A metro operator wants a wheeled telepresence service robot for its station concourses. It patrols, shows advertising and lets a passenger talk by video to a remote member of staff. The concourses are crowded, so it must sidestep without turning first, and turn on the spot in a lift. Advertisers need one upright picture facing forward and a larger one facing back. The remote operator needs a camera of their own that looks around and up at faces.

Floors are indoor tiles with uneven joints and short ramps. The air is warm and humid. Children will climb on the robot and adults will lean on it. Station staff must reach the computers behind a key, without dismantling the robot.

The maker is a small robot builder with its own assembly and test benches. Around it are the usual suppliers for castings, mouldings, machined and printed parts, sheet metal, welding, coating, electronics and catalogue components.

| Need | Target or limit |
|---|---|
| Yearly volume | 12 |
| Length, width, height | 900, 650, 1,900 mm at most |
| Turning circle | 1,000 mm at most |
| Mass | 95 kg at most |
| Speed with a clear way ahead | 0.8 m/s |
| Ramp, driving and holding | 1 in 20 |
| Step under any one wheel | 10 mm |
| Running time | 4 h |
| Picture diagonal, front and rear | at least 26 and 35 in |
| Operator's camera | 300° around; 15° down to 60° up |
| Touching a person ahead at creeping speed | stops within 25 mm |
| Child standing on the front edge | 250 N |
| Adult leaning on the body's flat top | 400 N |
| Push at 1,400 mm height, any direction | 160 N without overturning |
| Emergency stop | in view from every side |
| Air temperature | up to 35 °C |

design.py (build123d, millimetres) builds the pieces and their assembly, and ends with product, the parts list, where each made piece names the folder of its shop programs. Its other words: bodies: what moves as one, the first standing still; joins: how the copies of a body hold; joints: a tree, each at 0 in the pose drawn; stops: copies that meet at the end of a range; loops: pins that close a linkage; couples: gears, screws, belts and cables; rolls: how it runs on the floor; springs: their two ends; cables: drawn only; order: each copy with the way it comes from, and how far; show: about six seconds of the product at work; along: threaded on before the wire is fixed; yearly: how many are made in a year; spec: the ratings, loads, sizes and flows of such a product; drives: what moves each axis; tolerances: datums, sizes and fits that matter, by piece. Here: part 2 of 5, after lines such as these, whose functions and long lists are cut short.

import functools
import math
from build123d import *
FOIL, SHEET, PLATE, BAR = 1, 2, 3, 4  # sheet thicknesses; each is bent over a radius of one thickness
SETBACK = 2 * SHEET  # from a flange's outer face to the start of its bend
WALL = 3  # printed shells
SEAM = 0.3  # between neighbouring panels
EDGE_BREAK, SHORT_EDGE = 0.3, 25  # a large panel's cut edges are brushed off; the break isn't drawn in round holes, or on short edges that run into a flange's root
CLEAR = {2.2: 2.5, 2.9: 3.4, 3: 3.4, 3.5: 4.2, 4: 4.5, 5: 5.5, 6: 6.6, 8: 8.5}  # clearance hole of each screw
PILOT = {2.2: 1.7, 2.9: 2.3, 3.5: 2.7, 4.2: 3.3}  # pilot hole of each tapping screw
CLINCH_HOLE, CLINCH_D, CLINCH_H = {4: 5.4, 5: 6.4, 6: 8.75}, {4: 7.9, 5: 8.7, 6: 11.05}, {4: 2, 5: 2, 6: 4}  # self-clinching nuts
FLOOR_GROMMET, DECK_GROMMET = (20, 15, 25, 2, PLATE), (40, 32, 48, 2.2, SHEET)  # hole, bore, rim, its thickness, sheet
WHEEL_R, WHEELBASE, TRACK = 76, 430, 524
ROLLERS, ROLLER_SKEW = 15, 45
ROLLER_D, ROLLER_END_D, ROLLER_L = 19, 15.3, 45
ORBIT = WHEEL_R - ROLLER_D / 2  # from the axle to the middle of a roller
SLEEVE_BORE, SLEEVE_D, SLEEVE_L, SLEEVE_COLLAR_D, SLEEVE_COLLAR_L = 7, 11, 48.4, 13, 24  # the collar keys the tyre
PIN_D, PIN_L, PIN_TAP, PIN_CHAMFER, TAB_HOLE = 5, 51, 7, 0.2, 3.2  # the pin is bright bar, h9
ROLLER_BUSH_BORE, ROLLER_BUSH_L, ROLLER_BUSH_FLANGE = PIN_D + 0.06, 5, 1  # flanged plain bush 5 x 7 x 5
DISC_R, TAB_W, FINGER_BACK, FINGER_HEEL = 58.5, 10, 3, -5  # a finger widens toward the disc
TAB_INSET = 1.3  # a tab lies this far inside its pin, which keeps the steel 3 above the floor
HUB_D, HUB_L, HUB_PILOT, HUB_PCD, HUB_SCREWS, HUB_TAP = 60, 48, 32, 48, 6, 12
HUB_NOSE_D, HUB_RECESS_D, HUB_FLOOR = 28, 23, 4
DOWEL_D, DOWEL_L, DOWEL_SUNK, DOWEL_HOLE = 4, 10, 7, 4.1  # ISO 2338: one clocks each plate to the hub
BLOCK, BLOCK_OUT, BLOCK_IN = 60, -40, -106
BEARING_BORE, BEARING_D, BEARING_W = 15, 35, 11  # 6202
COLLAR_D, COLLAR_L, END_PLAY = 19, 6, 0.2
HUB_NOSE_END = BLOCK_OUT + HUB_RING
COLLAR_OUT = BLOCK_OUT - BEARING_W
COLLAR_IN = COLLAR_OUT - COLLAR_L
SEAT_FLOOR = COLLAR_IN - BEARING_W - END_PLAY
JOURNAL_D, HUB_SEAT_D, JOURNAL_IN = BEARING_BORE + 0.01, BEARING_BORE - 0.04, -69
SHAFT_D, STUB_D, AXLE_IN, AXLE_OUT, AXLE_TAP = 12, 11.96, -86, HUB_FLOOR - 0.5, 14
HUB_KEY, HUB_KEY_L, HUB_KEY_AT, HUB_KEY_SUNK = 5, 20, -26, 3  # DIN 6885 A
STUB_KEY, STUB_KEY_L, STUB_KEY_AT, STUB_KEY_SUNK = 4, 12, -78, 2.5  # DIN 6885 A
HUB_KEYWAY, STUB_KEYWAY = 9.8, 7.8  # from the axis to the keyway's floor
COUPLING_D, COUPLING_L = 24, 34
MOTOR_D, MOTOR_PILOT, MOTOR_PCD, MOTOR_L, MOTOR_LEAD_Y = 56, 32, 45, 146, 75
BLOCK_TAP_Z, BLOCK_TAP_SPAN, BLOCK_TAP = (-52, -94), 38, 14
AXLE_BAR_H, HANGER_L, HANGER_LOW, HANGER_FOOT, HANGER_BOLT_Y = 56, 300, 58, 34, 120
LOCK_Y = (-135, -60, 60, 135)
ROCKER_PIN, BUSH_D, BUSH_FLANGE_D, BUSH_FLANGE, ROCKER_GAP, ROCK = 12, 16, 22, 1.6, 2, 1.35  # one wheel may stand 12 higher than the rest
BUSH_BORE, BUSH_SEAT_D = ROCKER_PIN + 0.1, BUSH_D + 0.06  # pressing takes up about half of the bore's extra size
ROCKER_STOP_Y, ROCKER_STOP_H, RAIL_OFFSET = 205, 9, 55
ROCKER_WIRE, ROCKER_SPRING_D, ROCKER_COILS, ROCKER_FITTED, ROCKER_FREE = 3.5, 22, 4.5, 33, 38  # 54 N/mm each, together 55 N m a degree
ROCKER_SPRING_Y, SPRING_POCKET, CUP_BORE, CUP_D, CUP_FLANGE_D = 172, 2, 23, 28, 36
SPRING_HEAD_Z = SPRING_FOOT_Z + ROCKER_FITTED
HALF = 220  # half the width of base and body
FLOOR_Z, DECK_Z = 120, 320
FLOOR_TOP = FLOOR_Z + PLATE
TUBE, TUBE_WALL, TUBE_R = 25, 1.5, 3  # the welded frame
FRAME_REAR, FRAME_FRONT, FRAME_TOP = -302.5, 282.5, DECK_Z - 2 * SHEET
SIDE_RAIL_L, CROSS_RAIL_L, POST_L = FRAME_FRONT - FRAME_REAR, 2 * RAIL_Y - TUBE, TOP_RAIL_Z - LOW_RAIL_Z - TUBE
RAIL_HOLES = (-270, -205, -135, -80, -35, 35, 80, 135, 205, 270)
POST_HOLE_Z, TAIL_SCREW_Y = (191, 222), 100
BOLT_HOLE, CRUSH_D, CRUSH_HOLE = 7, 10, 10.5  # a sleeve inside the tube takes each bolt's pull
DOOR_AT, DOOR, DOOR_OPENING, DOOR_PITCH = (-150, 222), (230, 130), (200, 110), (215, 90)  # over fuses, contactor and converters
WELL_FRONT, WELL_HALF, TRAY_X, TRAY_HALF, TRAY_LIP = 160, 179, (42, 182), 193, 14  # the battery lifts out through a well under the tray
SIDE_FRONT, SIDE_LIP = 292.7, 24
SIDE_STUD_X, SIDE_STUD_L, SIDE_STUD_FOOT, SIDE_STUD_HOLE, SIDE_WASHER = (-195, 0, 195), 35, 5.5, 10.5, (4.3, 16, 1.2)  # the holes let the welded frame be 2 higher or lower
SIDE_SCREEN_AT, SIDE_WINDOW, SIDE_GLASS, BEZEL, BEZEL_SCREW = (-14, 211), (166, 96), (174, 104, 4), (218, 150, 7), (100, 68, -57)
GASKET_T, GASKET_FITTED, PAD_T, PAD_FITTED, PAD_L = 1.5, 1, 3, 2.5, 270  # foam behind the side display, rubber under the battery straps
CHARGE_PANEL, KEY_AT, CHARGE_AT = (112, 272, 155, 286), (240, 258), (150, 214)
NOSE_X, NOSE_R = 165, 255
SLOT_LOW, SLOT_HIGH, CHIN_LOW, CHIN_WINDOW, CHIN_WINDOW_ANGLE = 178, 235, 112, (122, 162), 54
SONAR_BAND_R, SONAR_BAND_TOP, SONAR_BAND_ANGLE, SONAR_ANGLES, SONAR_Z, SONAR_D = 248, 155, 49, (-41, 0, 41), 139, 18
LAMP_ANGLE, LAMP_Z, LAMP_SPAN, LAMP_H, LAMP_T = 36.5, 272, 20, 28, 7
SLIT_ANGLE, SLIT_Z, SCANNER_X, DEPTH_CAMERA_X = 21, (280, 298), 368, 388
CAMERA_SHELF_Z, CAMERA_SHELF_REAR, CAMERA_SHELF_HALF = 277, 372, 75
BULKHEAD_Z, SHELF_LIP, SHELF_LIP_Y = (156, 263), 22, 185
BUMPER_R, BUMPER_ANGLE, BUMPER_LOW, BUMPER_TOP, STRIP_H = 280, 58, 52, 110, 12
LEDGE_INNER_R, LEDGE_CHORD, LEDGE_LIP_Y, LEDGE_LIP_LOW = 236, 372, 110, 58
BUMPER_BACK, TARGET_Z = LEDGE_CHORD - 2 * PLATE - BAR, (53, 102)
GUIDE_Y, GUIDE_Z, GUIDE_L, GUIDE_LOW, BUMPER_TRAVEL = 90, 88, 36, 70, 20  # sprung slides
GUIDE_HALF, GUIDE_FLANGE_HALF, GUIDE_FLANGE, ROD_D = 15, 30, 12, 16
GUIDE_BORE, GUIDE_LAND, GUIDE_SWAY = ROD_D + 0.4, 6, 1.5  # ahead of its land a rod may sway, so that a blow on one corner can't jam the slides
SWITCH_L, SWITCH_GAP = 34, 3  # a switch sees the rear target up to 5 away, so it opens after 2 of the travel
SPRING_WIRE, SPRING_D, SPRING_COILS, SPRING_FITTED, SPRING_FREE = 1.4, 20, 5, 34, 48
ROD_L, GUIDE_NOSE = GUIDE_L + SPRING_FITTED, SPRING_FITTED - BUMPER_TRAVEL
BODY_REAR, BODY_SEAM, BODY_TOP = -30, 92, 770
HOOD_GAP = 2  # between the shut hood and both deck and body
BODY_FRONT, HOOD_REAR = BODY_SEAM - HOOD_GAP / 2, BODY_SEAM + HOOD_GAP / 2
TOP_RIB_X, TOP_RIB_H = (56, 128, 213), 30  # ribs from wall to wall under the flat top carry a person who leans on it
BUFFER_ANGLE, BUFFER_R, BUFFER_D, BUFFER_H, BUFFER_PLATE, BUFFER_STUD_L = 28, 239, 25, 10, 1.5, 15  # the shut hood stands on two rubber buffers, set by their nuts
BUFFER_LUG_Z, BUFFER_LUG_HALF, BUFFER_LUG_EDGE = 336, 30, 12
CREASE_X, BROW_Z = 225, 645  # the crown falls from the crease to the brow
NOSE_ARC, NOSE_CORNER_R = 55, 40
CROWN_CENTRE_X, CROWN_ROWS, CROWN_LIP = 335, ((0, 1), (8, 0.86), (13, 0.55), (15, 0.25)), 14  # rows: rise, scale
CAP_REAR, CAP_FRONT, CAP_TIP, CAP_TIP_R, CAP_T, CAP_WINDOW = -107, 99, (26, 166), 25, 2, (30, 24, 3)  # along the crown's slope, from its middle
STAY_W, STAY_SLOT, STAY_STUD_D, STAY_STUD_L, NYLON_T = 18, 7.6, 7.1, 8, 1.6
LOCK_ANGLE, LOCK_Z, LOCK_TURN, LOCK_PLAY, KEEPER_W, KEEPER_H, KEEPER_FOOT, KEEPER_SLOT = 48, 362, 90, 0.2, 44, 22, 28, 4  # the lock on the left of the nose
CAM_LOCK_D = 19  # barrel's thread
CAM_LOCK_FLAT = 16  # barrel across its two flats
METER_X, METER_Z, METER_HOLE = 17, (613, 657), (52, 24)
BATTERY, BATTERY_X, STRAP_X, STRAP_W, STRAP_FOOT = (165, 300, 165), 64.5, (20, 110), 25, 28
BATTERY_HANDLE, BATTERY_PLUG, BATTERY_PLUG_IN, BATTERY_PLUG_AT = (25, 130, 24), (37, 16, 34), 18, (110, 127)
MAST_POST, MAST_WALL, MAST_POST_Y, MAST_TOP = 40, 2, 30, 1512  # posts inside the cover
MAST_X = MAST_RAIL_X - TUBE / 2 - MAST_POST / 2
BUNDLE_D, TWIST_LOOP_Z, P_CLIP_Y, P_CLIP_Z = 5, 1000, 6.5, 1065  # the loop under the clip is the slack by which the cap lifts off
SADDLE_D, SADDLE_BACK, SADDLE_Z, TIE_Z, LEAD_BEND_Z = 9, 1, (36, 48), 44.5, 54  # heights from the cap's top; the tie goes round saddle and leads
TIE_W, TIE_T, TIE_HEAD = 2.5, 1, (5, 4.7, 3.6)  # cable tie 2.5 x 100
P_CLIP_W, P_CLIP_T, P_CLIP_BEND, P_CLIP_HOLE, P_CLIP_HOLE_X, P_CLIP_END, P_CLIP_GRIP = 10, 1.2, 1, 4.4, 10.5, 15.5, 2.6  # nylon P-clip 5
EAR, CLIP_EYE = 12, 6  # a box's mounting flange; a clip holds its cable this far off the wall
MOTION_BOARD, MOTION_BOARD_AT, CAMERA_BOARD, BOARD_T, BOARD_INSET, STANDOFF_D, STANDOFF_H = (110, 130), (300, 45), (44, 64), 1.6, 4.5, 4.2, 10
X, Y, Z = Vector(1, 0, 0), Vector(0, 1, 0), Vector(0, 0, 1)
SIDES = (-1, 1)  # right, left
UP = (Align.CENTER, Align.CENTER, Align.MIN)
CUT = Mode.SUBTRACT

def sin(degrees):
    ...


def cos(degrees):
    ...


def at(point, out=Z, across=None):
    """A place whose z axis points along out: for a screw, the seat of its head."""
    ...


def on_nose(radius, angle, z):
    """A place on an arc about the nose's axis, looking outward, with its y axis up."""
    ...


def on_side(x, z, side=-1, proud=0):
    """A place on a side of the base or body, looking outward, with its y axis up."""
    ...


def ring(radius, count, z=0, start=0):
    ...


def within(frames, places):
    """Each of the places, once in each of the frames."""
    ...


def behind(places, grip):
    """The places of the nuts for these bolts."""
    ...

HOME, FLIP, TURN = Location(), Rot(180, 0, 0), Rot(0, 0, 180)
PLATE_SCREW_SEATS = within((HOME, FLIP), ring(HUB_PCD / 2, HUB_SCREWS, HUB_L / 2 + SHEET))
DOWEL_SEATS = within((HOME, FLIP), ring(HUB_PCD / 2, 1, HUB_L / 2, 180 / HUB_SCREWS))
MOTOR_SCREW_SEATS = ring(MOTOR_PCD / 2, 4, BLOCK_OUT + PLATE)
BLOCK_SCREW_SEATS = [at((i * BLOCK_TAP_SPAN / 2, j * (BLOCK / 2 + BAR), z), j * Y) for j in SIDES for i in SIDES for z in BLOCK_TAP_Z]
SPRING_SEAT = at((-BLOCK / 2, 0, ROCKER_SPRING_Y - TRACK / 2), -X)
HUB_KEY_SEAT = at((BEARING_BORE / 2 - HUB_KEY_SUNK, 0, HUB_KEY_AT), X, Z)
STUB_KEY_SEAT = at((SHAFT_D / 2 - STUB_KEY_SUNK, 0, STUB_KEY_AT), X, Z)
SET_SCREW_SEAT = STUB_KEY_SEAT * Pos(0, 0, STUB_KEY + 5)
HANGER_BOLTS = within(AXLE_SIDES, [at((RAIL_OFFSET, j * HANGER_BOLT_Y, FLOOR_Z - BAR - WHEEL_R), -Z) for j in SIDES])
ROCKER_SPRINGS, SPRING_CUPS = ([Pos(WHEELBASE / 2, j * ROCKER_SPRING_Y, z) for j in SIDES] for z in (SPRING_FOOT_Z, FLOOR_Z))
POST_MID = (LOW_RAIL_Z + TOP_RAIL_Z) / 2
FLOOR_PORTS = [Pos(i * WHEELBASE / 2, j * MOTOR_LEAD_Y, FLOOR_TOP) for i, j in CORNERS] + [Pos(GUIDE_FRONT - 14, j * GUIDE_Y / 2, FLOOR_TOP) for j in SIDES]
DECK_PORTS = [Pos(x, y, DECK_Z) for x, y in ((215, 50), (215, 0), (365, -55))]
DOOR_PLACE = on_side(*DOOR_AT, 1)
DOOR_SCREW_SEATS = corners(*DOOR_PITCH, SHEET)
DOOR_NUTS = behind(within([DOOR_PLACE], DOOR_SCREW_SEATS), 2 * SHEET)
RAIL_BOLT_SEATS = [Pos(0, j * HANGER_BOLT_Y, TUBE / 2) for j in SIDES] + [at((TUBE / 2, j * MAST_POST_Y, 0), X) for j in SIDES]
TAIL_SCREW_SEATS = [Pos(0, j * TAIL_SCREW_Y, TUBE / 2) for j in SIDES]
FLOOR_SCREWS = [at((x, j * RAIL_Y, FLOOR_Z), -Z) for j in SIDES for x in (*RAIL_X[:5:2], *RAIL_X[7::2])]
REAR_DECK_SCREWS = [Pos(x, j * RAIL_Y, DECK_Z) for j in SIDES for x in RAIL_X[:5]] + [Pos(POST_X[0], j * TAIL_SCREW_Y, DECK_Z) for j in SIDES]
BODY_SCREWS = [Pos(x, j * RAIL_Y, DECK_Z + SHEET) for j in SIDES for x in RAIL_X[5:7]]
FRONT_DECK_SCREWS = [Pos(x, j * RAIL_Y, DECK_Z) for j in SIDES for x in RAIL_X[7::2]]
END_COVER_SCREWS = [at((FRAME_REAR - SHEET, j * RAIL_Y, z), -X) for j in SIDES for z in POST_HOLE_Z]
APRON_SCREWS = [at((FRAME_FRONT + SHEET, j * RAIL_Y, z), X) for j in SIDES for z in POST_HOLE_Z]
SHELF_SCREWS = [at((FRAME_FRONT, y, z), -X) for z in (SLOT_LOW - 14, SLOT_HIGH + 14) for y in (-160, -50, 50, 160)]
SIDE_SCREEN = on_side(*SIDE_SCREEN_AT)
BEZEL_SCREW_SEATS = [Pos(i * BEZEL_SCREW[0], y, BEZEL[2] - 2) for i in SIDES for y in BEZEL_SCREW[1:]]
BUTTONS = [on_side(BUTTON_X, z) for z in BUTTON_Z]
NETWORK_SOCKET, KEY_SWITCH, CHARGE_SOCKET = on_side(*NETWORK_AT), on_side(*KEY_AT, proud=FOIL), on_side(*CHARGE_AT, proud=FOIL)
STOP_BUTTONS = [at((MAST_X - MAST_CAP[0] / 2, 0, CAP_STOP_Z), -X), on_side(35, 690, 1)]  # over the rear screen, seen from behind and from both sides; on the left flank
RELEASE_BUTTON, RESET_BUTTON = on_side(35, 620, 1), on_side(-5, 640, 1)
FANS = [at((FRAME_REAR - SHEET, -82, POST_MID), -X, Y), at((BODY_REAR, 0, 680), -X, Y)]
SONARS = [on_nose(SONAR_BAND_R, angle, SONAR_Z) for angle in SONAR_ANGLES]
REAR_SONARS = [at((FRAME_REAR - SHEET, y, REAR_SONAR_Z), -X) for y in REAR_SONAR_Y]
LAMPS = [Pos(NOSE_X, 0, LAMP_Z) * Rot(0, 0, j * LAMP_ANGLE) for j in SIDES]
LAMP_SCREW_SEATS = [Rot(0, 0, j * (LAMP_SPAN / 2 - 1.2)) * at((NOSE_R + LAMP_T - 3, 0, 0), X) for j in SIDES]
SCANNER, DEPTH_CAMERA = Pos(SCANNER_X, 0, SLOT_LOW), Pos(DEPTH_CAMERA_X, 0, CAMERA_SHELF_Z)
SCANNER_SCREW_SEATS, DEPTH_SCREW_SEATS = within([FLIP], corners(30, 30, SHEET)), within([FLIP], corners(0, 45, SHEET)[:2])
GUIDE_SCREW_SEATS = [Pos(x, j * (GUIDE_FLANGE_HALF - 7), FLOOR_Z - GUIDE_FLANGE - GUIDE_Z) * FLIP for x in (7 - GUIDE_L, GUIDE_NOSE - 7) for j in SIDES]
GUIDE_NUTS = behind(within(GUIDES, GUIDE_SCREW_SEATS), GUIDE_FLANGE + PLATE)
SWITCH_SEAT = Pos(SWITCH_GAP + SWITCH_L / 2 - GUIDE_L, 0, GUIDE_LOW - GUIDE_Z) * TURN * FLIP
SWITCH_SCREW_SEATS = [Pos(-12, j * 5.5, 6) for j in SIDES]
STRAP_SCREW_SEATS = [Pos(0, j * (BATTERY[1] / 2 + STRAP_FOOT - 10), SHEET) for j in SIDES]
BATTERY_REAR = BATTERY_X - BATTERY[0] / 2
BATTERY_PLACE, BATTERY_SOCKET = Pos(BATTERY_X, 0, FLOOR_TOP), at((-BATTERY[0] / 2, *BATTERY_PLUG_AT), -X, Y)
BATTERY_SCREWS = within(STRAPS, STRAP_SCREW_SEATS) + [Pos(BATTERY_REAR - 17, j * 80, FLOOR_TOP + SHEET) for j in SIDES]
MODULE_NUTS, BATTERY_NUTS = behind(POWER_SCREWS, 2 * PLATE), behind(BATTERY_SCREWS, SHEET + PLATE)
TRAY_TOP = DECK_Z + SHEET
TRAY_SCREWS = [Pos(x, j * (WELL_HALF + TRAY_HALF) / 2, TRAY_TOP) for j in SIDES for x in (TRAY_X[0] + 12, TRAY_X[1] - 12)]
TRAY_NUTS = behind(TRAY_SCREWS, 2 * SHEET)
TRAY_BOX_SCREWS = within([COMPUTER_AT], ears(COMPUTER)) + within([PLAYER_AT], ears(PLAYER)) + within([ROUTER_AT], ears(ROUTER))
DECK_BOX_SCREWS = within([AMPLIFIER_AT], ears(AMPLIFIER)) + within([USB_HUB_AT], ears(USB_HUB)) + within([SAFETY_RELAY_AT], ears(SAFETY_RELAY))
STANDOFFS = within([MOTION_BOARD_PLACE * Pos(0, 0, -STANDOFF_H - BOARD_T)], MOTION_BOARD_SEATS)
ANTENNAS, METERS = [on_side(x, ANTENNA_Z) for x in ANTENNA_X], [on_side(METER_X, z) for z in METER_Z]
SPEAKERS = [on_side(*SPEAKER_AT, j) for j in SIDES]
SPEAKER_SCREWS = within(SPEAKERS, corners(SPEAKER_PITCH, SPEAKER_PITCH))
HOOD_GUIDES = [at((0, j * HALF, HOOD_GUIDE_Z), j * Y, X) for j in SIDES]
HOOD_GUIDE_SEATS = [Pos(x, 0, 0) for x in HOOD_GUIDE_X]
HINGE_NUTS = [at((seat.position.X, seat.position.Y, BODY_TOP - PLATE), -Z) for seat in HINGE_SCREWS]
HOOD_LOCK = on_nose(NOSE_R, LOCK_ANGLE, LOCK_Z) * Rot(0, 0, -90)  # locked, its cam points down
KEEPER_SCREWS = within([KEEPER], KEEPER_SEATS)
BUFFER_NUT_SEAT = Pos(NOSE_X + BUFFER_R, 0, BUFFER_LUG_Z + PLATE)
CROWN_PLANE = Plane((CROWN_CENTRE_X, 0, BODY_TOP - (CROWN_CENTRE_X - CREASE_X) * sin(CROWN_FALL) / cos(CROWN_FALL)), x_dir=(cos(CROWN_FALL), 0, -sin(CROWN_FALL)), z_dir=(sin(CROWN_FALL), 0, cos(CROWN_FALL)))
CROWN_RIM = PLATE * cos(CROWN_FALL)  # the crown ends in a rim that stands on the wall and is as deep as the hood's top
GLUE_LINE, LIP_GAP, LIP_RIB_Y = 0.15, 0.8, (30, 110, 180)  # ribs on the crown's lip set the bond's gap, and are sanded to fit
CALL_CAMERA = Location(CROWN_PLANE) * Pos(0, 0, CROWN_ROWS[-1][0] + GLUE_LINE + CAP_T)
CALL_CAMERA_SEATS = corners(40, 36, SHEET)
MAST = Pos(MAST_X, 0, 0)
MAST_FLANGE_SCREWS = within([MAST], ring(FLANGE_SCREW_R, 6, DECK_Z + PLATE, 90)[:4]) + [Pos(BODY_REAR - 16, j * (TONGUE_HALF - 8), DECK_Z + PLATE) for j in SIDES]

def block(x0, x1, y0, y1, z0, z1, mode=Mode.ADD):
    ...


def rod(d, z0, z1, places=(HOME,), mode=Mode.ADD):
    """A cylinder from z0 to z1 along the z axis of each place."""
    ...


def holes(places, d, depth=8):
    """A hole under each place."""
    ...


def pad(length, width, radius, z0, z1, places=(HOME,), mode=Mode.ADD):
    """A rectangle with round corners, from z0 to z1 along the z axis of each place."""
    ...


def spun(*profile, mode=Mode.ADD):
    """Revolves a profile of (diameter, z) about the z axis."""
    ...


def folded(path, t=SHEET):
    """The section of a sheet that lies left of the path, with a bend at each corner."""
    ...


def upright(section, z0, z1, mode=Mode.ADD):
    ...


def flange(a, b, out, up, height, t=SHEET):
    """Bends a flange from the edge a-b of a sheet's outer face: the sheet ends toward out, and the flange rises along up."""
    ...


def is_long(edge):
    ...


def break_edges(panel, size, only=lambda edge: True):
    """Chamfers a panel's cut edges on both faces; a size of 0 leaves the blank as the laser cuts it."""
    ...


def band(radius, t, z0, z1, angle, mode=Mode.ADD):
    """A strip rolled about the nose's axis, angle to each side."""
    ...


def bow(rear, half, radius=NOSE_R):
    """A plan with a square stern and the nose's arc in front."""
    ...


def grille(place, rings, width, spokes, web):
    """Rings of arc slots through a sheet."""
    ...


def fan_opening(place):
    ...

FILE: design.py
# Standard parts
@functools.cache
def screw(standard, d, length):
    head, high = {"ISO4762": (1.5 * d + 1, d), "ISO7380": ((1.9 if d < 6 else 1.75) * d, 0.55 * d), "ISO10642": (2.24 * d, 0), "TAPPING": (1.9 * d, 0.83 * d)}[standard]
    tip = [(0, -length), (0.2 * d, -length), (d, 0.8 * d - length)] if standard == "TAPPING" else [(0, -length), (0.8 * d, -length), (d, 0.12 * d - length)]
    top = {
        "ISO4762": [(d, 0), (head, 0), (head, 0.9 * high), (0.9 * head, high)],
        "ISO7380": [(d, 0), (head, 0), (head, 0.15 * high), (0.8 * head, 0.65 * high), (0.45 * head, high)],
        "ISO10642": [(d, (d - head) / 2), (head, 0)],
        "TAPPING": [(d, 0), (head, 0), (head, 0.55 * high), (0.65 * head, high)],
    }[standard]
    with BuildPart() as part:
        spun(*tip, *top, (0, high))
        with BuildSketch(Plane.XY.offset(high)):
            if standard == "TAPPING":
                Rectangle(d, 0.25 * d)
                Rectangle(0.25 * d, d)
            else:
                RegularPolygon((0.4 if standard == "ISO4762" else 0.31) * d, 6, major_radius=False)
        extrude(amount=-0.35 * d, mode=CUT)
    return part.part


@functools.cache
def nut(d, flats, high, collar=0):
    with BuildPart() as part:
        with BuildSketch():
            RegularPolygon(flats / 2, 6, major_radius=False)
        extrude(amount=high)
        if collar:
            rod(0.92 * flats, high, high + collar)
        rod(d, 0, high + collar, mode=CUT)
    return part.part


@functools.cache
def sleeve(bore, d, length):
    with BuildPart() as part:
        spun((bore, 0), (d, 0), (d, length), (bore, length))
    return part.part


def shoulder_screw(d, length, thread, thread_l, head, high):
    with BuildPart() as part:  # ISO 7379
        spun((0, -length - thread_l), (thread, -length - thread_l), (thread, -length), (d - 0.05, -length), (d - 0.05, 0), (head, 0), (head, high), (0, high))
        with BuildSketch(Plane.XY.offset(high)):
            RegularPolygon(d / 4, 6, major_radius=False)
        extrude(amount=-high / 2, mode=CUT)
    return part.part


def key(width, length):
    with BuildPart() as part:
        with BuildSketch():
            SlotOverall(length, width)
        extrude(amount=width)
    return part.part


def puck(d, z0, z1):
    with BuildPart() as part:
        rod(d, z0, z1)
    return part.part


def make_dowel():
    with BuildPart() as dowel:
        rod(DOWEL_D, 0, DOWEL_L)
        chamfer(dowel.edges().filter_by(GeomType.CIRCLE), 0.4)
    return dowel.part


@functools.cache
def clinch_nut(d):
    with BuildPart() as part:
        spun((d, -0.9), (CLINCH_HOLE[d], -0.9), (CLINCH_HOLE[d], 0), (CLINCH_D[d], 0), (CLINCH_D[d], CLINCH_H[d]), (d, CLINCH_H[d]))
    return part.part


def grommet(hole, bore, rim, thick, grip):
    with BuildPart() as part:
        rod(rim, 0, thick, [HOME, Pos(0, 0, -grip) * FLIP])
        fillet(part.edges(), 0.4 * thick)
        rod(hole, -grip, 0)
        rod(bore, -grip - thick, thick, mode=CUT)
        fillet(part.edges().filter_by(GeomType.CIRCLE).filter_by(lambda e: abs(e.radius - bore / 2) < 0.01), 0.2 * thick)
    return part.part


def make_cable_clip():
    with BuildPart() as clip:
        pad(19, 19, 2, 0, 1.5)
        block(-3, 3, -4, 4, 0, CLIP_EYE + 4)
        rod(4.2, -3, 3, [at((0, 0, CLIP_EYE), X)], CUT)
    return clip.part


def make_p_clip():
    loop, bend = (BUNDLE_D + P_CLIP_T) / 2, P_CLIP_BEND + P_CLIP_T / 2  # radii to the middle of the band
    lower, eye, upper = P_CLIP_T / 2, P_CLIP_T + BUNDLE_D / 2, P_CLIP_GRIP - P_CLIP_T / 2
    fall = math.degrees(math.asin((eye - upper - bend) / (loop + bend)))
    knee = (loop + bend) * cos(fall)
    with BuildPart() as clip:
        with BuildLine(Plane.XZ) as path:
            Line((P_CLIP_END, lower), (0, lower))
            CenterArc((0, eye), loop, -90, -270 - fall)
            CenterArc((knee, upper + bend), bend, 180 - fall, 90 + fall)
            Line((knee, upper), (P_CLIP_END, upper))
        with BuildSketch(Plane((P_CLIP_END, 0, lower), x_dir=Y, z_dir=-X)):
            Rectangle(P_CLIP_W, P_CLIP_T)
        sweep(path=path.line)
        holes([Pos(P_CLIP_HOLE_X, 0, P_CLIP_GRIP)], P_CLIP_HOLE)
        fillet(clip.edges().filter_by(Axis.Z).group_by(Axis.X)[-1], 0.4 * P_CLIP_W)
    return clip.part


def make_cable_tie():
    inside = SADDLE_D / 2
    with BuildPart() as tie:
        with Locations((-inside - TIE_T / 2, 0, -inside - TIE_HEAD[2] / 2)):
            Box(*TIE_HEAD)
        fillet(tie.edges().filter_by(Axis.Z), TIE_T)
        with BuildSketch(Plane.XZ):
            for radius, mode in ((inside + TIE_T, Mode.ADD), (inside, CUT)):
                Circle(radius, mode=mode)
                Rectangle(radius, radius, align=Align.MAX, mode=mode)
        extrude(amount=TIE_W / 2, both=True)
    return tie.part


def make_weld_stud():
    with BuildPart() as stud:  # ISO 13918, type IT
        spun((0, 0), (8, 0), (8, 0.8), (STAY_STUD_D, 0.8), (STAY_STUD_D, STAY_STUD_L), (5, STAY_STUD_L), (5, 2), (0, 2))
    return stud.part


def make_side_panel_stud():
    with BuildPart() as stud:  # ISO 13918, type PT
        spun((0, 0), (SIDE_STUD_FOOT, 0), (SIDE_STUD_FOOT, 0.8), (4, 0.8), (4, SIDE_STUD_L), (0, SIDE_STUD_L))
    return stud.part


def make_rocker_stop():
    with BuildPart() as part:
        spun((0, 0), (0, -ROCKER_STOP_H), (16.8, -ROCKER_STOP_H), (20, 0))
    return part.part


# Wheels
def wheel_plate(hand):
    corner = PIN_L / 2 / cos(ROLLER_SKEW) - HUB_L / 2  # where the tab's inner face meets the plate's
    reach = (HUB_L / 2 - PIN_L / 2 * cos(ROLLER_SKEW)) / sin(ROLLER_SKEW)
    root = corner - SHEET * math.tan(math.radians(ROLLER_SKEW / 2))
    seat = Pos(ORBIT, 0, 0) * Rot(-ROLLER_SKEW, 0, 0) * Pos(0, 0, PIN_L / 2)
    outer = ORBIT - TAB_INSET + TAB_W / 2
    with BuildPart() as tab:
        section = folded([(FINGER_BACK, HUB_L / 2), (corner, HUB_L / 2), (corner + reach * cos(ROLLER_SKEW), HUB_L / 2 - reach * sin(ROLLER_SKEW))])
        extrude(Plane.YZ.offset(outer - TAB_W) * section, amount=TAB_W, dir=X)
        rod(TAB_W, 0, SHEET, [seat * Pos(-TAB_INSET, 0, 0)])
        rod(TAB_HOLE, -1, SHEET + 1, [seat], CUT)
        with BuildSketch(Plane.XY.offset(HUB_L / 2)):
            Polygon((DISC_R - 5, FINGER_HEEL), (outer, FINGER_BACK), (outer, root), (DISC_R - 5, root), align=None)
        extrude(amount=SHEET)
    with BuildPart() as plate:
        rod(2 * DISC_R, HUB_L / 2, HUB_L / 2 + SHEET)
        with PolarLocations(0, ROLLERS):
            add(tab.part)
        holes([Pos(0, 0, HUB_L / 2 + SHEET)], HUB_PILOT + 0.2)
        holes(PLATE_SCREW_SEATS[:HUB_SCREWS], CLEAR[5])
        if hand < 0:
            mirror(about=Plane.XZ, mode=Mode.REPLACE)
        rod(DOWEL_HOLE, 0, SHEET, DOWEL_SEATS[:1], CUT)
    return plate.part


def make_right_hand_wheel_plate():
    return wheel_plate(1)


def make_left_hand_wheel_plate():
    return wheel_plate(-1)


def make_wheel_hub():
    face, end = HUB_L / 2, HUB_L / 2 + SHEET
    with BuildPart() as hub:
        spun((BEARING_BORE, HUB_NOSE_END), (HUB_NOSE_D, HUB_NOSE_END), (HUB_NOSE_D, -end), (HUB_PILOT, -end), (HUB_PILOT, -face), (HUB_D, -face), (HUB_D, face),
             (HUB_PILOT, face), (HUB_PILOT, end), (HUB_RECESS_D, end), (HUB_RECESS_D, HUB_FLOOR), (BEARING_BORE, HUB_FLOOR))
        chamfer(hub.edges().group_by(Axis.Z)[0].sort_by(SortBy.RADIUS)[0], 0.5)
        block(0, HUB_KEYWAY, -HUB_KEY / 2, HUB_KEY / 2, HUB_NOSE_END, HUB_FLOOR, CUT)
        holes(PLATE_SCREW_SEATS, 5, SHEET + HUB_TAP)
        holes(DOWEL_SEATS, DOWEL_D, DOWEL_SUNK + 1)
    return hub.part


def roller_form():
    """A roller's outside: its barrel keeps the wheel round."""
    with BuildPart() as barrel:
        with BuildSketch(Plane.XZ):
            with BuildLine():
                ThreePointArc((ROLLER_END_D / 2, -ROLLER_L / 2), (ROLLER_D / 2, 0), (ROLLER_END_D / 2, ROLLER_L / 2))
                Polyline((ROLLER_END_D / 2, ROLLER_L / 2), (0, ROLLER_L / 2), (0, -ROLLER_L / 2), (ROLLER_END_D / 2, -ROLLER_L / 2))
            make_face()
        revolve(axis=Axis.Z)
    return barrel.part


def make_roller_tyre():
    with BuildPart() as tyre:
        add(roller_form())
        Cylinder(SLEEVE_D / 2, SLEEVE_L, mode=CUT)
        Cylinder(SLEEVE_COLLAR_D / 2, SLEEVE_COLLAR_L, mode=CUT)
    return tyre.part


def make_roller_sleeve():
    with BuildPart() as part:
        Cylinder(SLEEVE_D / 2, SLEEVE_L)
        Cylinder(SLEEVE_COLLAR_D / 2, SLEEVE_COLLAR_L)
        Cylinder(SLEEVE_BORE / 2, SLEEVE_L, mode=CUT)
        chamfer(part.edges().filter_by(GeomType.CIRCLE).group_by(SortBy.RADIUS)[0], 0.3)
    return part.part


def make_roller_bush():
    end = ROLLER_BUSH_FLANGE - ROLLER_BUSH_L
    with BuildPart() as bush:
        spun((ROLLER_BUSH_BORE, end), (SLEEVE_BORE - 0.6, end), (SLEEVE_BORE, end + 0.5), (SLEEVE_BORE, 0), (SLEEVE_D, 0), (SLEEVE_D, ROLLER_BUSH_FLANGE), (ROLLER_BUSH_BORE, ROLLER_BUSH_FLANGE))
    return bush.part


def make_roller_pin():
    with BuildPart() as pin:
        Cylinder(PIN_D / 2, PIN_L)
        chamfer(pin.edges().filter_by(GeomType.CIRCLE), PIN_CHAMFER)
        holes(within((HOME, FLIP), [Pos(0, 0, PIN_L / 2)]), 3, PIN_TAP)
    return pin.part


# Wheel drives and axles
def make_stub_axle():
    with BuildPart() as axle:
        spun((0, AXLE_IN), (STUB_D, AXLE_IN), (STUB_D, JOURNAL_IN), (JOURNAL_D - 1, JOURNAL_IN), (JOURNAL_D, JOURNAL_IN + 0.5), (JOURNAL_D, COLLAR_IN), (COLLAR_D, COLLAR_IN), (COLLAR_D, COLLAR_OUT),
             (JOURNAL_D, COLLAR_OUT), (JOURNAL_D, BLOCK_OUT), (HUB_SEAT_D, BLOCK_OUT), (HUB_SEAT_D, AXLE_OUT), (0, AXLE_OUT))
        ends = axle.edges().filter_by(GeomType.CIRCLE).group_by(Axis.Z)
        chamfer(ends[0] + ends[-1], 0.5)
        with BuildSketch(Plane(HUB_KEY_SEAT)):
            SlotOverall(HUB_KEY_L, HUB_KEY)
        with BuildSketch(Plane(STUB_KEY_SEAT)):
            SlotOverall(STUB_KEY_L, STUB_KEY)
        extrude(amount=HUB_KEY, mode=CUT)
        holes([Pos(0, 0, AXLE_OUT)], 6, AXLE_TAP)
    return axle.part


def make_coupling():
    with BuildPart() as coupling:
        spun((SHAFT_D, JOURNAL_IN - COUPLING_L), (COUPLING_D, JOURNAL_IN - COUPLING_L), (COUPLING_D, JOURNAL_IN), (SHAFT_D, JOURNAL_IN))
        chamfer(coupling.edges().filter_by(GeomType.CIRCLE), 0.5)
        block(0, STUB_KEYWAY, -STUB_KEY / 2, STUB_KEY / 2, JOURNAL_IN - COUPLING_L, JOURNAL_IN, CUT)
        holes([SET_SCREW_SEAT], 4, 6)
    return coupling.part


def make_bearing_block():
    with BuildPart() as housing:
        block(-BLOCK / 2, BLOCK / 2, -BLOCK / 2, BLOCK / 2, BLOCK_IN, BLOCK_OUT)
        spun((0, BLOCK_IN), (MOTOR_PILOT + 1, BLOCK_IN), (MOTOR_PILOT, BLOCK_IN + 0.5), (MOTOR_PILOT, SEAT_FLOOR), (BEARING_D, SEAT_FLOOR), (BEARING_D, BLOCK_OUT - 0.5), (BEARING_D + 1, BLOCK_OUT), (0, BLOCK_OUT), mode=CUT)
        holes(MOTOR_SCREW_SEATS, CLEAR[5], -BLOCK_IN)
        holes(BLOCK_SCREW_SEATS, 6, BAR + BLOCK_TAP)
        holes([SPRING_SEAT], CUP_BORE, SPRING_POCKET)
    return housing.part


def make_bearing_cap():
    with BuildPart() as cap:
        pad(BLOCK, BLOCK, 4, BLOCK_OUT, BLOCK_OUT + PLATE)
        holes([Pos(0, 0, BLOCK_OUT + PLATE)], BEARING_D - 4)
        holes(MOTOR_SCREW_SEATS, CLEAR[5])
    return cap.part


def make_gearmotor():
    """Gearbox, motor, brake and encoder, from the front face back."""
    steps = ((MOTOR_D, 0, 44), (52, 44, 109), (46, 109, 134), (40, 134, MOTOR_L))
    with BuildPart() as motor:
        for d, near, far in steps:
            rod(d, BLOCK_IN - far, BLOCK_IN - near)
        rod(MOTOR_PILOT - 0.04, BLOCK_IN, BLOCK_IN + 2)
        rod(14, 20, 31, [at((0, 0, MOTOR_LEAD_Y - TRACK / 2), -X)])
        rod(SHAFT_D + 0.06, BLOCK_IN - 20, BLOCK_IN + 2, mode=CUT)
        holes(ring(MOTOR_PCD / 2, 4, BLOCK_IN), 5, 13)
    return motor.part


def make_gearmotor_shaft():
    with BuildPart() as shaft:
        rod(STUB_D, BLOCK_IN - 19.9, AXLE_IN - 1)
        with Locations(STUB_KEY_SEAT * Pos(AXLE_IN - 9 - STUB_KEY_AT, 0, 0)):
            Box(STUB_KEY_L, STUB_KEY - 0.02, STUB_KEY, align=UP)
    return shaft.part


def make_axle_bar(edge=EDGE_BREAK):
    with BuildPart() as bar:
        pad(2 * (TRACK / 2 + BLOCK_OUT), AXLE_BAR_H, 4, 0, BAR, [at((0, 0, 0), X, Y)])
        holes([at((BAR, j * (TRACK / 2 + z), i * BLOCK_TAP_SPAN / 2), X) for j in SIDES for z in BLOCK_TAP_Z for i in SIDES], CLEAR[6])
        holes([at((BAR, y, 0), X) for y in LOCK_Y], 4)
        holes([at((BAR, 0, 0), X)], BUSH_D)
        break_edges(bar, edge, is_long)
    return bar.part


def make_axle_hanger(edge=EDGE_BREAK):
    top = FLOOR_Z - WHEEL_R
    with BuildPart() as hanger:
        extrude(Plane.XZ * folded([(HANGER_FOOT, top), (0, top), (0, HANGER_LOW - WHEEL_R)], BAR), amount=HANGER_L / 2, both=True)
        holes([at((BAR, y, 0), X) for y in LOCK_Y], CLEAR[4] + 0.3)
        holes([at((BAR, 0, 0), X)], ROCKER_PIN)
        with BuildSketch(Plane.XY.offset(top)):
            with Locations(*((RAIL_OFFSET - BLOCK / 2 - BAR - ROCKER_GAP / 2, j * HANGER_BOLT_Y) for j in SIDES)):
                SlotCenterToCenter(ROCKER_GAP + 1, CLEAR[6] + 0.4)
        extrude(amount=-BAR, mode=CUT)
        break_edges(hanger, edge, is_long)
    return hanger.part


def make_rocker_bush():
    with BuildPart() as bush:
        spun((BUSH_BORE, -BAR), (BUSH_D - 0.6, -BAR), (BUSH_SEAT_D, 0.6 - BAR), (BUSH_SEAT_D, 0), (BUSH_FLANGE_D, 0), (BUSH_FLANGE_D, BUSH_FLANGE), (BUSH_BORE, BUSH_FLANGE))
    return bush.part


def make_rocker_spring():
    return sleeve(ROCKER_SPRING_D - 2 * ROCKER_WIRE, ROCKER_SPRING_D, ROCKER_FITTED)


def make_spring_cup():
    """Stands up through the floor; its spring presses its flange against the floor's underside."""
    seat = SPRING_HEAD_Z - FLOOR_Z
    with BuildPart() as cup:
        spun((CUP_BORE, -PLATE), (CUP_FLANGE_D, -PLATE), (CUP_FLANGE_D, 0), (CUP_D, 0), (CUP_D, seat + PLATE - 1), (CUP_D - 2, seat + PLATE), (0, seat + PLATE), (0, seat), (CUP_BORE, seat))
    return cup.part


# Welded frame and floor
def tube(way, length, size=TUBE, wall=TUBE_WALL, radius=TUBE_R):
    pad(size, size, radius, -length / 2, length / 2, [at((0, 0, 0), way)])
    pad(size - 2 * wall, size - 2 * wall, radius - wall, -length / 2, length / 2, [at((0, 0, 0), way)], CUT)


def make_side_rail():
    with BuildPart() as rail:
        tube(X, SIDE_RAIL_L)
        holes([Pos(x, 0, TUBE / 2) for x in RAIL_HOLES], PILOT[3.5])
        holes([at((x, TUBE / 2, 0), Y) for x in SIDE_STUD_X], SIDE_STUD_HOLE, TUBE)
    return rail.part

def make_cross_rail():
    with BuildPart() as rail:
        tube(Y, CROSS_RAIL_L)
        holes(RAIL_BOLT_SEATS, BOLT_HOLE, TUBE_R)
        holes(behind(RAIL_BOLT_SEATS, TUBE), CRUSH_HOLE, TUBE_R)
        holes(TAIL_SCREW_SEATS, PILOT[3.5])
    return rail.part


def make_rail_sleeve():
    return sleeve(BOLT_HOLE, CRUSH_D, TUBE - TUBE_WALL)


def make_frame_post():
    with BuildPart() as post:
        tube(Z, POST_L)
        holes([at((TUBE / 2, 0, z - POST_MID), X) for z in POST_HOLE_Z], PILOT[3.5])
    return post.part


def make_floor_plate(edge=EDGE_BREAK):
    with BuildPart() as floor:
        upright(bow(FRAME_REAR + SEAM, HALF - SETBACK - 0.5, SONAR_BAND_R + 3), FLOOR_Z, FLOOR_TOP)
        holes(HANGER_BOLTS, BOLT_HOLE)
        holes(FLOOR_SCREWS, CLEAR[3.5])
        holes(MODULE_NUTS, CLINCH_HOLE[4])
        holes(BATTERY_NUTS + GUIDE_NUTS, CLINCH_HOLE[5])
        holes(behind(SPRING_CUPS, 0), CUP_D + 0.3)
        holes(FLOOR_PORTS, FLOOR_GROMMET[0])
        break_edges(floor, edge)
    return floor.part


# Base panels
def side_panel(side, edge):
    """Hangs on the top rail by its one flange; studs through the low rail hold its foot."""
    y, high = side * HALF, DECK_Z - SHEET - SETBACK
    with BuildPart() as panel:
        block(FRAME_REAR + SEAM, SIDE_FRONT, y, y - side * SHEET, FLOOR_Z, high)
        flange((FRAME_REAR + SETBACK, y, high), (FRAME_FRONT, y, high), Z, -side * Y, SIDE_LIP)
        holes(REAR_DECK_SCREWS + BODY_SCREWS + FRONT_DECK_SCREWS, CLEAR[3.5] + 0.6)
        if side < 0:
            pad(SIDE_WINDOW[0] - 20, SIDE_WINDOW[1] - 14, 4, -PLATE, 1, [SIDE_SCREEN], CUT)
            holes(within([SIDE_SCREEN], BEZEL_SCREW_SEATS), PILOT[2.9])
            holes([*BUTTONS, NETWORK_SOCKET], 16.2)
            holes([KEY_SWITCH, CHARGE_SOCKET], 22.3)
        else:
            pad(*DOOR_OPENING, 8, -PLATE, 1, [DOOR_PLACE], CUT)
            holes(DOOR_NUTS, CLINCH_HOLE[4])
        break_edges(panel, edge, is_long)
    return panel.part


def make_right_side_panel(edge=EDGE_BREAK):
    return side_panel(-1, edge)


def make_left_side_panel(edge=EDGE_BREAK):
    return side_panel(1, edge)


def make_service_door():
    with BuildPart() as door:
        pad(*DOOR, 6, 0, SHEET)
        holes(DOOR_SCREW_SEATS, CLEAR[4] + 0.3)
    return door.part


def make_charge_panel(edge=EDGE_BREAK):
    x0, x1, z0, z1 = CHARGE_PANEL
    with BuildPart() as panel:
        pad(x1 - x0, z1 - z0, 4, 0, FOIL, [on_side((x0 + x1) / 2, (z0 + z1) / 2)])
        holes([KEY_SWITCH, CHARGE_SOCKET], 22.3)
        break_edges(panel, edge)
    return panel.part


def make_display_bezel():
    with BuildPart() as bezel:
        pad(BEZEL[0], BEZEL[1], 3, 0, BEZEL[2])
        chamfer(bezel.edges().group_by(Axis.Z)[-1], 1)
        pad(SIDE_GLASS[0] + 0.6, SIDE_GLASS[1] + 0.6, 1, 0, GASKET_FITTED + SIDE_GLASS[2], mode=CUT)
        pad(*SIDE_WINDOW, 2, 0, BEZEL[2], mode=CUT)
        holes(BEZEL_SCREW_SEATS, CLEAR[2.9])
        rod(6.4, 0, 2, BEZEL_SCREW_SEATS, CUT)
    return bezel.part


def make_display_gasket():
    with BuildPart() as gasket:
        pad(*SIDE_GLASS[:2], 2, 0, GASKET_T)
        pad(SIDE_WINDOW[0] - 18, SIDE_WINDOW[1] - 12, 4, 0, GASKET_T, mode=CUT)
    return gasket.part


def mast_opening(z, ahead=0):
    pad(MAST_POST + 6 + ahead, 2 * MAST_POST_Y + MAST_POST + 6, 3, z - 4, z + 1, [MAST * Pos(ahead / 2, 0, 0)], CUT)


def make_rear_deck(edge=EDGE_BREAK):
    """Slides off rearward from under the mast flange, which opens the power bay."""
    rear = FRAME_REAR - SHEET
    with BuildPart() as deck:
        extrude(Plane.XZ * folded([(BODY_REAR - SEAM, DECK_Z), (rear, DECK_Z), (rear, FLOOR_Z)]), amount=HALF, both=True)
        mast_opening(DECK_Z, BODY_REAR - MAST_X)
        holes(REAR_DECK_SCREWS + END_COVER_SCREWS, CLEAR[3.5] + 0.3)
        holes(MAST_FLANGE_SCREWS, PILOT[3.5])
        holes(REAR_SONARS, SONAR_D + 0.2)
        fan_opening(FANS[0])
        break_edges(deck, edge)
    return deck.part


def make_front_deck(edge=EDGE_BREAK):
    with BuildPart() as deck:
        upright(bow(BODY_REAR, HALF), DECK_Z - SHEET, DECK_Z)
        holes(BODY_SCREWS + FRONT_DECK_SCREWS, CLEAR[3.5])
        holes(DECK_BOX_SCREWS + KEEPER_SCREWS, PILOT[3.5])
        rod(STANDOFF_D, -1, PLATE, STANDOFFS, CUT)
        holes(TRAY_NUTS, CLINCH_HOLE[4])
        holes(DECK_PORTS, DECK_GROMMET[0])
        pad(2 * WELL_FRONT, 2 * WELL_HALF, 8, -PLATE, 1, [Pos(0, 0, DECK_Z)], CUT)
        break_edges(deck, edge)
    return deck.part


def make_computer_tray():
    """Cables and cooling air pass behind its rounded lip."""
    root = TRAY_X[0] + SETBACK
    with BuildPart() as tray:
        block(root, TRAY_X[1], -TRAY_HALF, TRAY_HALF, DECK_Z, TRAY_TOP)
        fillet(tray.edges().filter_by(Axis.Z), 4)
        flange((root, 4 - WELL_HALF, TRAY_TOP), (root, WELL_HALF - 4, TRAY_TOP), -X, -Z, TRAY_LIP)
        holes(TRAY_SCREWS, CLEAR[4] + 0.3)
        holes(TRAY_BOX_SCREWS, PILOT[3.5])
    return tray.part


# Apron
APRON_ANGLE = math.degrees(math.asin(HALF / NOSE_R))


def shelf(face, way):
    root = FRAME_FRONT + SHEET + SETBACK
    upright(bow(root, HALF - SHEET - SEAM), *sorted((face, face + way * SHEET)))
    flange((root, -SHELF_LIP_Y, face), (root, SHELF_LIP_Y, face), -X, way * Z, SHELF_LIP)
    holes(SHELF_SCREWS, PILOT[3.5])


def make_slot_floor(edge=EDGE_BREAK):
    with BuildPart() as part:
        shelf(SLOT_LOW, -1)
        holes(within([SCANNER], SCANNER_SCREW_SEATS), CLEAR[3])
        holes([SCANNER], 14)
        break_edges(part, edge, is_long)
    return part.part


def make_slot_ceiling(edge=EDGE_BREAK):
    with BuildPart() as part:
        shelf(SLOT_HIGH, 1)
        holes(within([Pos(DEPTH_CAMERA_X, 0, SLOT_HIGH + SHEET)], DEPTH_SCREW_SEATS), 9)  # a driver reaches the camera's screws
        break_edges(part, edge, is_long)
    return part.part


def make_camera_shelf():
    """The sill of the window between the lamps; the depth camera stands on it."""
    with BuildPart() as part:
        upright(bow(CAMERA_SHELF_REAR, CAMERA_SHELF_HALF, NOSE_R - SHEET), CAMERA_SHELF_Z - SHEET, CAMERA_SHELF_Z)
        fillet(part.edges().filter_by(Axis.Z).group_by(Axis.X)[0], 5)
        holes(within([DEPTH_CAMERA], DEPTH_SCREW_SEATS), CLEAR[3])
    return part.part


def make_chin_band(edge=EDGE_BREAK):
    with BuildPart() as chin:
        band(NOSE_R, SHEET, CHIN_LOW, SLOT_LOW - SHEET, APRON_ANGLE)
        band(NOSE_R + 1, 2 * SHEET, *CHIN_WINDOW, CHIN_WINDOW_ANGLE, CUT)
        break_edges(chin, edge)
    return chin.part


def make_brow_band(edge=EDGE_BREAK):
    with BuildPart() as brow:
        band(NOSE_R, SHEET, SLOT_HIGH + SHEET, DECK_Z - SHEET, APRON_ANGLE)
        band(NOSE_R + 1, 2 * SHEET, *SLIT_Z, SLIT_ANGLE, CUT)
        holes(within(LAMPS, LAMP_SCREW_SEATS), PILOT[2.9])
        holes([on_nose(NOSE_R, j * LAMP_ANGLE, LAMP_Z) for j in SIDES], 10)
        break_edges(brow, edge)
    return brow.part


def make_sonar_band(edge=EDGE_BREAK):
    with BuildPart() as part:
        band(SONAR_BAND_R, SHEET, FLOOR_TOP, SONAR_BAND_TOP, SONAR_BAND_ANGLE)
        holes(SONARS, SONAR_D)
        break_edges(part, edge)
    return part.part


def make_bulkhead():
    with BuildPart() as bulkhead:
        pad(2 * (HALF - SHEET - 0.5), BULKHEAD_Z[1] - BULKHEAD_Z[0], 2, 0, SHEET, [at((FRAME_FRONT, 0, sum(BULKHEAD_Z) / 2), X, Y)])
        holes(APRON_SCREWS + SHELF_SCREWS, CLEAR[3.5] + 0.3)
    return bulkhead.part


# Bumper
def make_bumper_ledge(edge=EDGE_BREAK):
    with BuildPart() as ledge:
        band(BUMPER_R - SHEET, BUMPER_R - SHEET - LEDGE_INNER_R, BUMPER_TOP - PLATE, BUMPER_TOP, BUMPER_ANGLE)
        block(LEDGE_CHORD, NOSE_X + LEDGE_INNER_R + 1, -LEDGE_LIP_Y - 10, LEDGE_LIP_Y + 10, BUMPER_TOP - PLATE, BUMPER_TOP)
        flange((LEDGE_CHORD, -LEDGE_LIP_Y, BUMPER_TOP), (LEDGE_CHORD, LEDGE_LIP_Y, BUMPER_TOP), -X, -Z, BUMPER_TOP - LEDGE_LIP_LOW, PLATE)
        holes([at((BUMPER_BACK, j * GUIDE_Y, GUIDE_Z), -X) for j in SIDES], CLEAR[8])
        break_edges(ledge, edge, is_long)
    return ledge.part


def make_bumper_target():
    """Ties the rods together: the springs sit on the front one, the switches sense the rear one, and each ends the travel."""
    with BuildPart() as target:
        pad(2 * LEDGE_LIP_Y, TARGET_Z[1] - TARGET_Z[0], 3, 0, BAR, [at((BUMPER_BACK, 0, sum(TARGET_Z) / 2), X, Y)])
        holes([at((BUMPER_BACK, j * GUIDE_Y, GUIDE_Z), -X) for j in SIDES], CLEAR[8])
    return target.part


def make_bumper_band(edge=EDGE_BREAK):
    with BuildPart() as part:
        band(BUMPER_R, SHEET, BUMPER_LOW, BUMPER_TOP, BUMPER_ANGLE)
        break_edges(part, edge)
    return part.part


def make_bumper_strip():
    with BuildPart() as strip:
        band(BUMPER_R + PLATE, PLATE, BUMPER_TOP - STRIP_H, BUMPER_TOP, BUMPER_ANGLE)
    return strip.part


def make_bumper_spring():
    return sleeve(SPRING_D - 2 * SPRING_WIRE, SPRING_D, SPRING_FITTED)


def make_bumper_rod():
    with BuildPart() as part:
        rod(ROD_D, 0, ROD_L)
        chamfer(part.edges().filter_by(GeomType.CIRCLE), 0.3)
        rod(CLEAR[8], 0, ROD_L, mode=CUT)
    return part.part


def make_bumper_guide():
    top = FLOOR_Z - GUIDE_Z
    with BuildPart() as guide:
        block(-GUIDE_L, GUIDE_NOSE, -GUIDE_HALF, GUIDE_HALF, GUIDE_LOW - GUIDE_Z, top)
        block(-GUIDE_L, GUIDE_NOSE, -GUIDE_FLANGE_HALF, GUIDE_FLANGE_HALF, top - GUIDE_FLANGE, top)
        rod(SPRING_D + 3, 0, GUIDE_NOSE, [at((0, 0, 0), X)], CUT)
        holes([at((0, 0, 0), X)], GUIDE_BORE, GUIDE_L)
        with BuildSketch(Plane.YZ):
            SlotCenterToCenter(2 * GUIDE_SWAY, GUIDE_BORE)
        extrude(amount=GUIDE_LAND - GUIDE_L, mode=CUT)
        holes(GUIDE_SCREW_SEATS, CLEAR[5] + 0.3, GUIDE_FLANGE)
        holes(within([SWITCH_SEAT], SWITCH_SCREW_SEATS), PILOT[2.9], 14.5)
    return guide.part


def make_bumper_switch():
    with BuildPart() as switch:
        block(-SWITCH_L / 2, SWITCH_L / 2, -9, 9, 0, 6)
        block(-7, SWITCH_L / 2, -9, 9, 0, 17)
        holes(SWITCH_SCREW_SEATS, CLEAR[2.9])
    return switch.part


# Battery
def make_battery():
    (wide, long, high), top = BATTERY_HANDLE, BATTERY[2]
    with BuildPart() as battery:
        Box(*BATTERY, align=UP)
        fillet(battery.edges().filter_by(Axis.X), 5)
        pad(wide + 36, long - 20, 8, top - 14, top, mode=CUT)  # room for the fingers
        extrude(Plane.YZ * folded([(long / 2, top), (long / 2, top + high), (-long / 2, top + high), (-long / 2, top)], 7), amount=wide / 2, both=True)
        pad(*BATTERY_PLUG[:2], 3, -BATTERY_PLUG_IN, 0, [BATTERY_SOCKET], CUT)
    return battery.part


def make_battery_plug():
    with BuildPart() as part:
        pad(*BATTERY_PLUG[:2], 3, -BATTERY_PLUG_IN, BATTERY_PLUG[2])
    return part.part


def make_battery_strap():
    inner, high = BATTERY[1] / 2 + 0.5, BATTERY[2] + PAD_FITTED
    with BuildPart() as strap:
        path = [(-inner - STRAP_FOOT, 0), (-inner, 0), (-inner, high), (inner, high), (inner, 0), (inner + STRAP_FOOT, 0)]
        extrude(Plane.YZ * folded(path), amount=STRAP_W / 2, both=True)
        holes(STRAP_SCREW_SEATS, 6.5)
    return strap.part


def make_battery_pad():
    with BuildPart() as strip:
        pad(STRAP_W, PAD_L, 2, 0, PAD_T)
    return strip.part


def make_battery_stop():
    with BuildPart() as stop:
        extrude(Plane.XZ * folded([(BATTERY_REAR - 27, FLOOR_TOP), (BATTERY_REAR, FLOOR_TOP), (BATTERY_REAR, FLOOR_TOP + 30)]), amount=100, both=True)
        holes(BATTERY_SCREWS[-2:], 6.5)
    return stop.part


# Body and hood
def make_body_wall(edge=EDGE_BREAK):
    front, low = BODY_FRONT, DECK_Z + SETBACK
    with BuildPart() as wall:
        upright(folded([(front, HALF), (BODY_REAR, HALF), (BODY_REAR, -HALF), (front, -HALF)]), low, BODY_TOP - PLATE)
        for j in SIDES:
            flange((BODY_REAR + SETBACK + 2, j * HALF, low), (front, j * HALF, low), -Z, -j * Y, SIDE_LIP)
        block(BODY_REAR, BODY_REAR + SHEET, SIDE_LIP + 2 - HALF, HALF - SIDE_LIP - 2, DECK_Z, low)
        holes(BODY_SCREWS, CLEAR[3.5] + 0.8)
        holes(ANTENNAS, 6.5)
        pad(*METER_HOLE, 0.5, -PLATE, 1, METERS, CUT)
        for speaker in SPEAKERS:
            grille(speaker, (20, 10), 3.5, 4, 5)
        holes(SPEAKER_SCREWS + within(HOOD_GUIDES, HOOD_GUIDE_SEATS), CLEAR[2.9])
        holes(STOP_BUTTONS[1:], 22.3)
        holes([RELEASE_BUTTON, RESET_BUTTON], 16.2)
        fan_opening(FANS[1])
        break_edges(wall, edge, lambda e: is_long(e) or e.center().Z > low + SHEET)
    return wall.part


def make_top_cover(edge=EDGE_BREAK):
    with BuildPart() as cover:
        block(BODY_REAR, BODY_FRONT, -HALF, HALF, BODY_TOP - PLATE, BODY_TOP)
        fillet(cover.edges().filter_by(Axis.Z).group_by(Axis.X)[0], SETBACK)
        holes(HINGE_NUTS[:4], CLINCH_HOLE[6])
        break_edges(cover, edge)
    return cover.part


def make_hood_top(edge=EDGE_BREAK):
    with BuildPart() as top:
        block(HOOD_REAR, CREASE_X - SEAM, -HALF, HALF, BODY_TOP - PLATE, BODY_TOP)
        holes(HINGE_NUTS[4:], CLINCH_HOLE[6])
        break_edges(top, edge)
    return top.part


def make_top_rib():
    half, top = HALF - SHEET, BODY_TOP - PLATE
    with BuildPart() as rib:
        block(-PLATE / 2, PLATE / 2, -half, half, top - TOP_RIB_H, top)
    return rib.part


def make_buffer_lug():
    with BuildPart() as lug:
        upright(bow(NOSE_X + BUFFER_R - BUFFER_LUG_EDGE, BUFFER_LUG_HALF, NOSE_R - SHEET), BUFFER_LUG_Z, BUFFER_LUG_Z + PLATE)
        fillet(lug.edges().filter_by(Axis.Z).group_by(Axis.X)[0], 10)
        holes([BUFFER_NUT_SEAT], CLEAR[6])
    return lug.part


def make_hood_buffer():
    with BuildPart() as buffer:
        spun((0, -BUFFER_H), (0.84 * BUFFER_D, -BUFFER_H), (BUFFER_D, 0), (0, 0))
        fillet(buffer.edges().group_by(Axis.Z)[0], 1.2)
        rod(BUFFER_D - 2, -BUFFER_PLATE, 0, mode=CUT)
    return buffer.part


def make_hood_buffer_stud():
    with BuildPart() as stud:
        rod(BUFFER_D - 2, -BUFFER_PLATE, 0)
        rod(6, 0, BUFFER_STUD_L)
        chamfer(stud.edges().group_by(Axis.Z)[-1], 0.6)
    return stud.part


def hood_plan(rear, inset=0):
    """Straight sides, a tight corner, a short flat and the nose's arc."""
    radius, corner, half = NOSE_R - inset, NOSE_CORNER_R - inset, HALF - inset
    arc_end = Vector(NOSE_X + radius * cos(NOSE_ARC), radius * sin(NOSE_ARC))
    flat = (half - arc_end.Y - corner * (1 - sin(NOSE_ARC))) / cos(NOSE_ARC)
    flat_end = arc_end + Vector(-sin(NOSE_ARC), cos(NOSE_ARC)) * flat
    side_end = Vector(flat_end.X - corner * cos(NOSE_ARC), half)
    right = [Vector(p.X, -p.Y) for p in (side_end, flat_end, arc_end)]
    with BuildSketch() as plan:
        with BuildLine():
            Polyline(side_end, (rear, half), (rear, -half), right[0])
            RadiusArc(right[0], right[1], -corner)
            Line(right[1], right[2])
            ThreePointArc(right[2], (NOSE_X + radius, 0), arc_end)
            Line(arc_end, flat_end)
            RadiusArc(flat_end, side_end, -corner)
        make_face()
    return plan.sketch


def make_nose_wall(edge=EDGE_BREAK):
    with BuildPart() as form:
        upright(hood_plan(HOOD_REAR), DECK_Z + HOOD_GAP, BODY_TOP - PLATE)
        split(bisect_by=CROWN_PLANE.offset(-CROWN_RIM), keep=Keep.BOTTOM)
    with BuildPart() as wall:
        thicken([f for f in form.faces() if abs(f.normal_at().Z) < 0.01 and f.normal_at().X > -0.5], -SHEET)
        with BuildSketch(Plane(HOOD_LOCK)):
            Circle((CAM_LOCK_D + LOCK_PLAY) / 2)
            Rectangle(2 * CAM_LOCK_D, CAM_LOCK_FLAT + LOCK_PLAY, mode=Mode.INTERSECT)
        extrude(amount=2 * SHEET, both=True, mode=CUT)
        break_edges(wall, edge, lambda e: e.center().Z < BROW_Z - CROWN_LIP)  # the top edge lies under the crown and the hood's top
    return wall.part


@functools.cache
def dome(lift=0):
    """The crown's outside, lofted from the top of its slanted rim, in the plane of that edge."""
    with BuildPart() as prism:
        upright(hood_plan(CREASE_X), BROW_Z - 10, BODY_TOP + 10)
        split(bisect_by=CROWN_PLANE, keep=Keep.BOTTOM)
    rim = CROWN_PLANE.to_local_coords(prism.faces().filter_by(CROWN_PLANE)[0])
    return Solid.make_loft([Pos(0, 0, rise + lift) * rim.outer_wire().scale(size, about=(0, 0, 0)) for rise, size in CROWN_ROWS])


def slanted_plug(inset, low, high):
    with BuildPart() as plug:
        upright(hood_plan(CREASE_X + max(inset - SHEET, 0), inset), BROW_Z - 50, BODY_TOP + 50)
        split(bisect_by=CROWN_PLANE.offset(high), keep=Keep.BOTTOM)
        split(bisect_by=CROWN_PLANE.offset(low), keep=Keep.TOP)
    return plug.part


def call_camera_window(place):
    pad(*CAP_WINDOW, -40, 1, [place], CUT)


@functools.cache
def crown_half(side):  # a whole crown is wider than the printer
    inner = SHEET + LIP_GAP + WALL
    with BuildPart() as room:
        add(CROWN_PLANE * dome(-WALL))
        add(slanted_plug(inner, -30, 30), mode=Mode.INTERSECT)
        add(slanted_plug(inner, -30, -WALL))
        block(0, 500, -WALL, WALL, 0, BODY_TOP, CUT)  # the rib at which the halves are glued
        pad(54, 50, 4, -9, 0, [CALL_CAMERA], CUT)
        pad(CAP_WINDOW[0] + 4 * WALL, CAP_WINDOW[1] + 4 * WALL, 3 * WALL, -40, 0, [CALL_CAMERA], CUT)  # a collar carries the rib round the window
    with BuildPart() as ribs:
        for y in LIP_RIB_Y:
            block(CREASE_X + 10, 500, side * y - 6, side * y + 6, 0, BODY_TOP)
        add(slanted_plug(SHEET + GLUE_LINE, -CROWN_LIP, 0), mode=Mode.INTERSECT)
    with BuildPart() as crown:
        add(CROWN_PLANE * dome())
        add(slanted_plug(0, -CROWN_RIM, 0))
        add(ribs.part)
        add(slanted_plug(SHEET + LIP_GAP, -CROWN_LIP, 0))
        add(room.part, mode=CUT)
        call_camera_window(CALL_CAMERA)
        holes(within([CALL_CAMERA], CALL_CAMERA_SEATS), PILOT[2.2], 14)
        split(bisect_by=Plane.XZ, keep=Keep.TOP if side < 0 else Keep.BOTTOM)
    return crown.part


def make_right_crown():
    return crown_half(-1)


def make_left_crown():
    return crown_half(1)


def cap_outline():
    x, y = CAP_TIP
    with BuildSketch() as outline:
        with BuildLine():
            ThreePointArc((x, y), (CAP_REAR, 0), (x, -y))
            ThreePointArc((x, -y), (CAP_FRONT, 0), (x, y))
        make_face()
        fillet(outline.vertices(), CAP_TIP_R)
    return outline.sketch
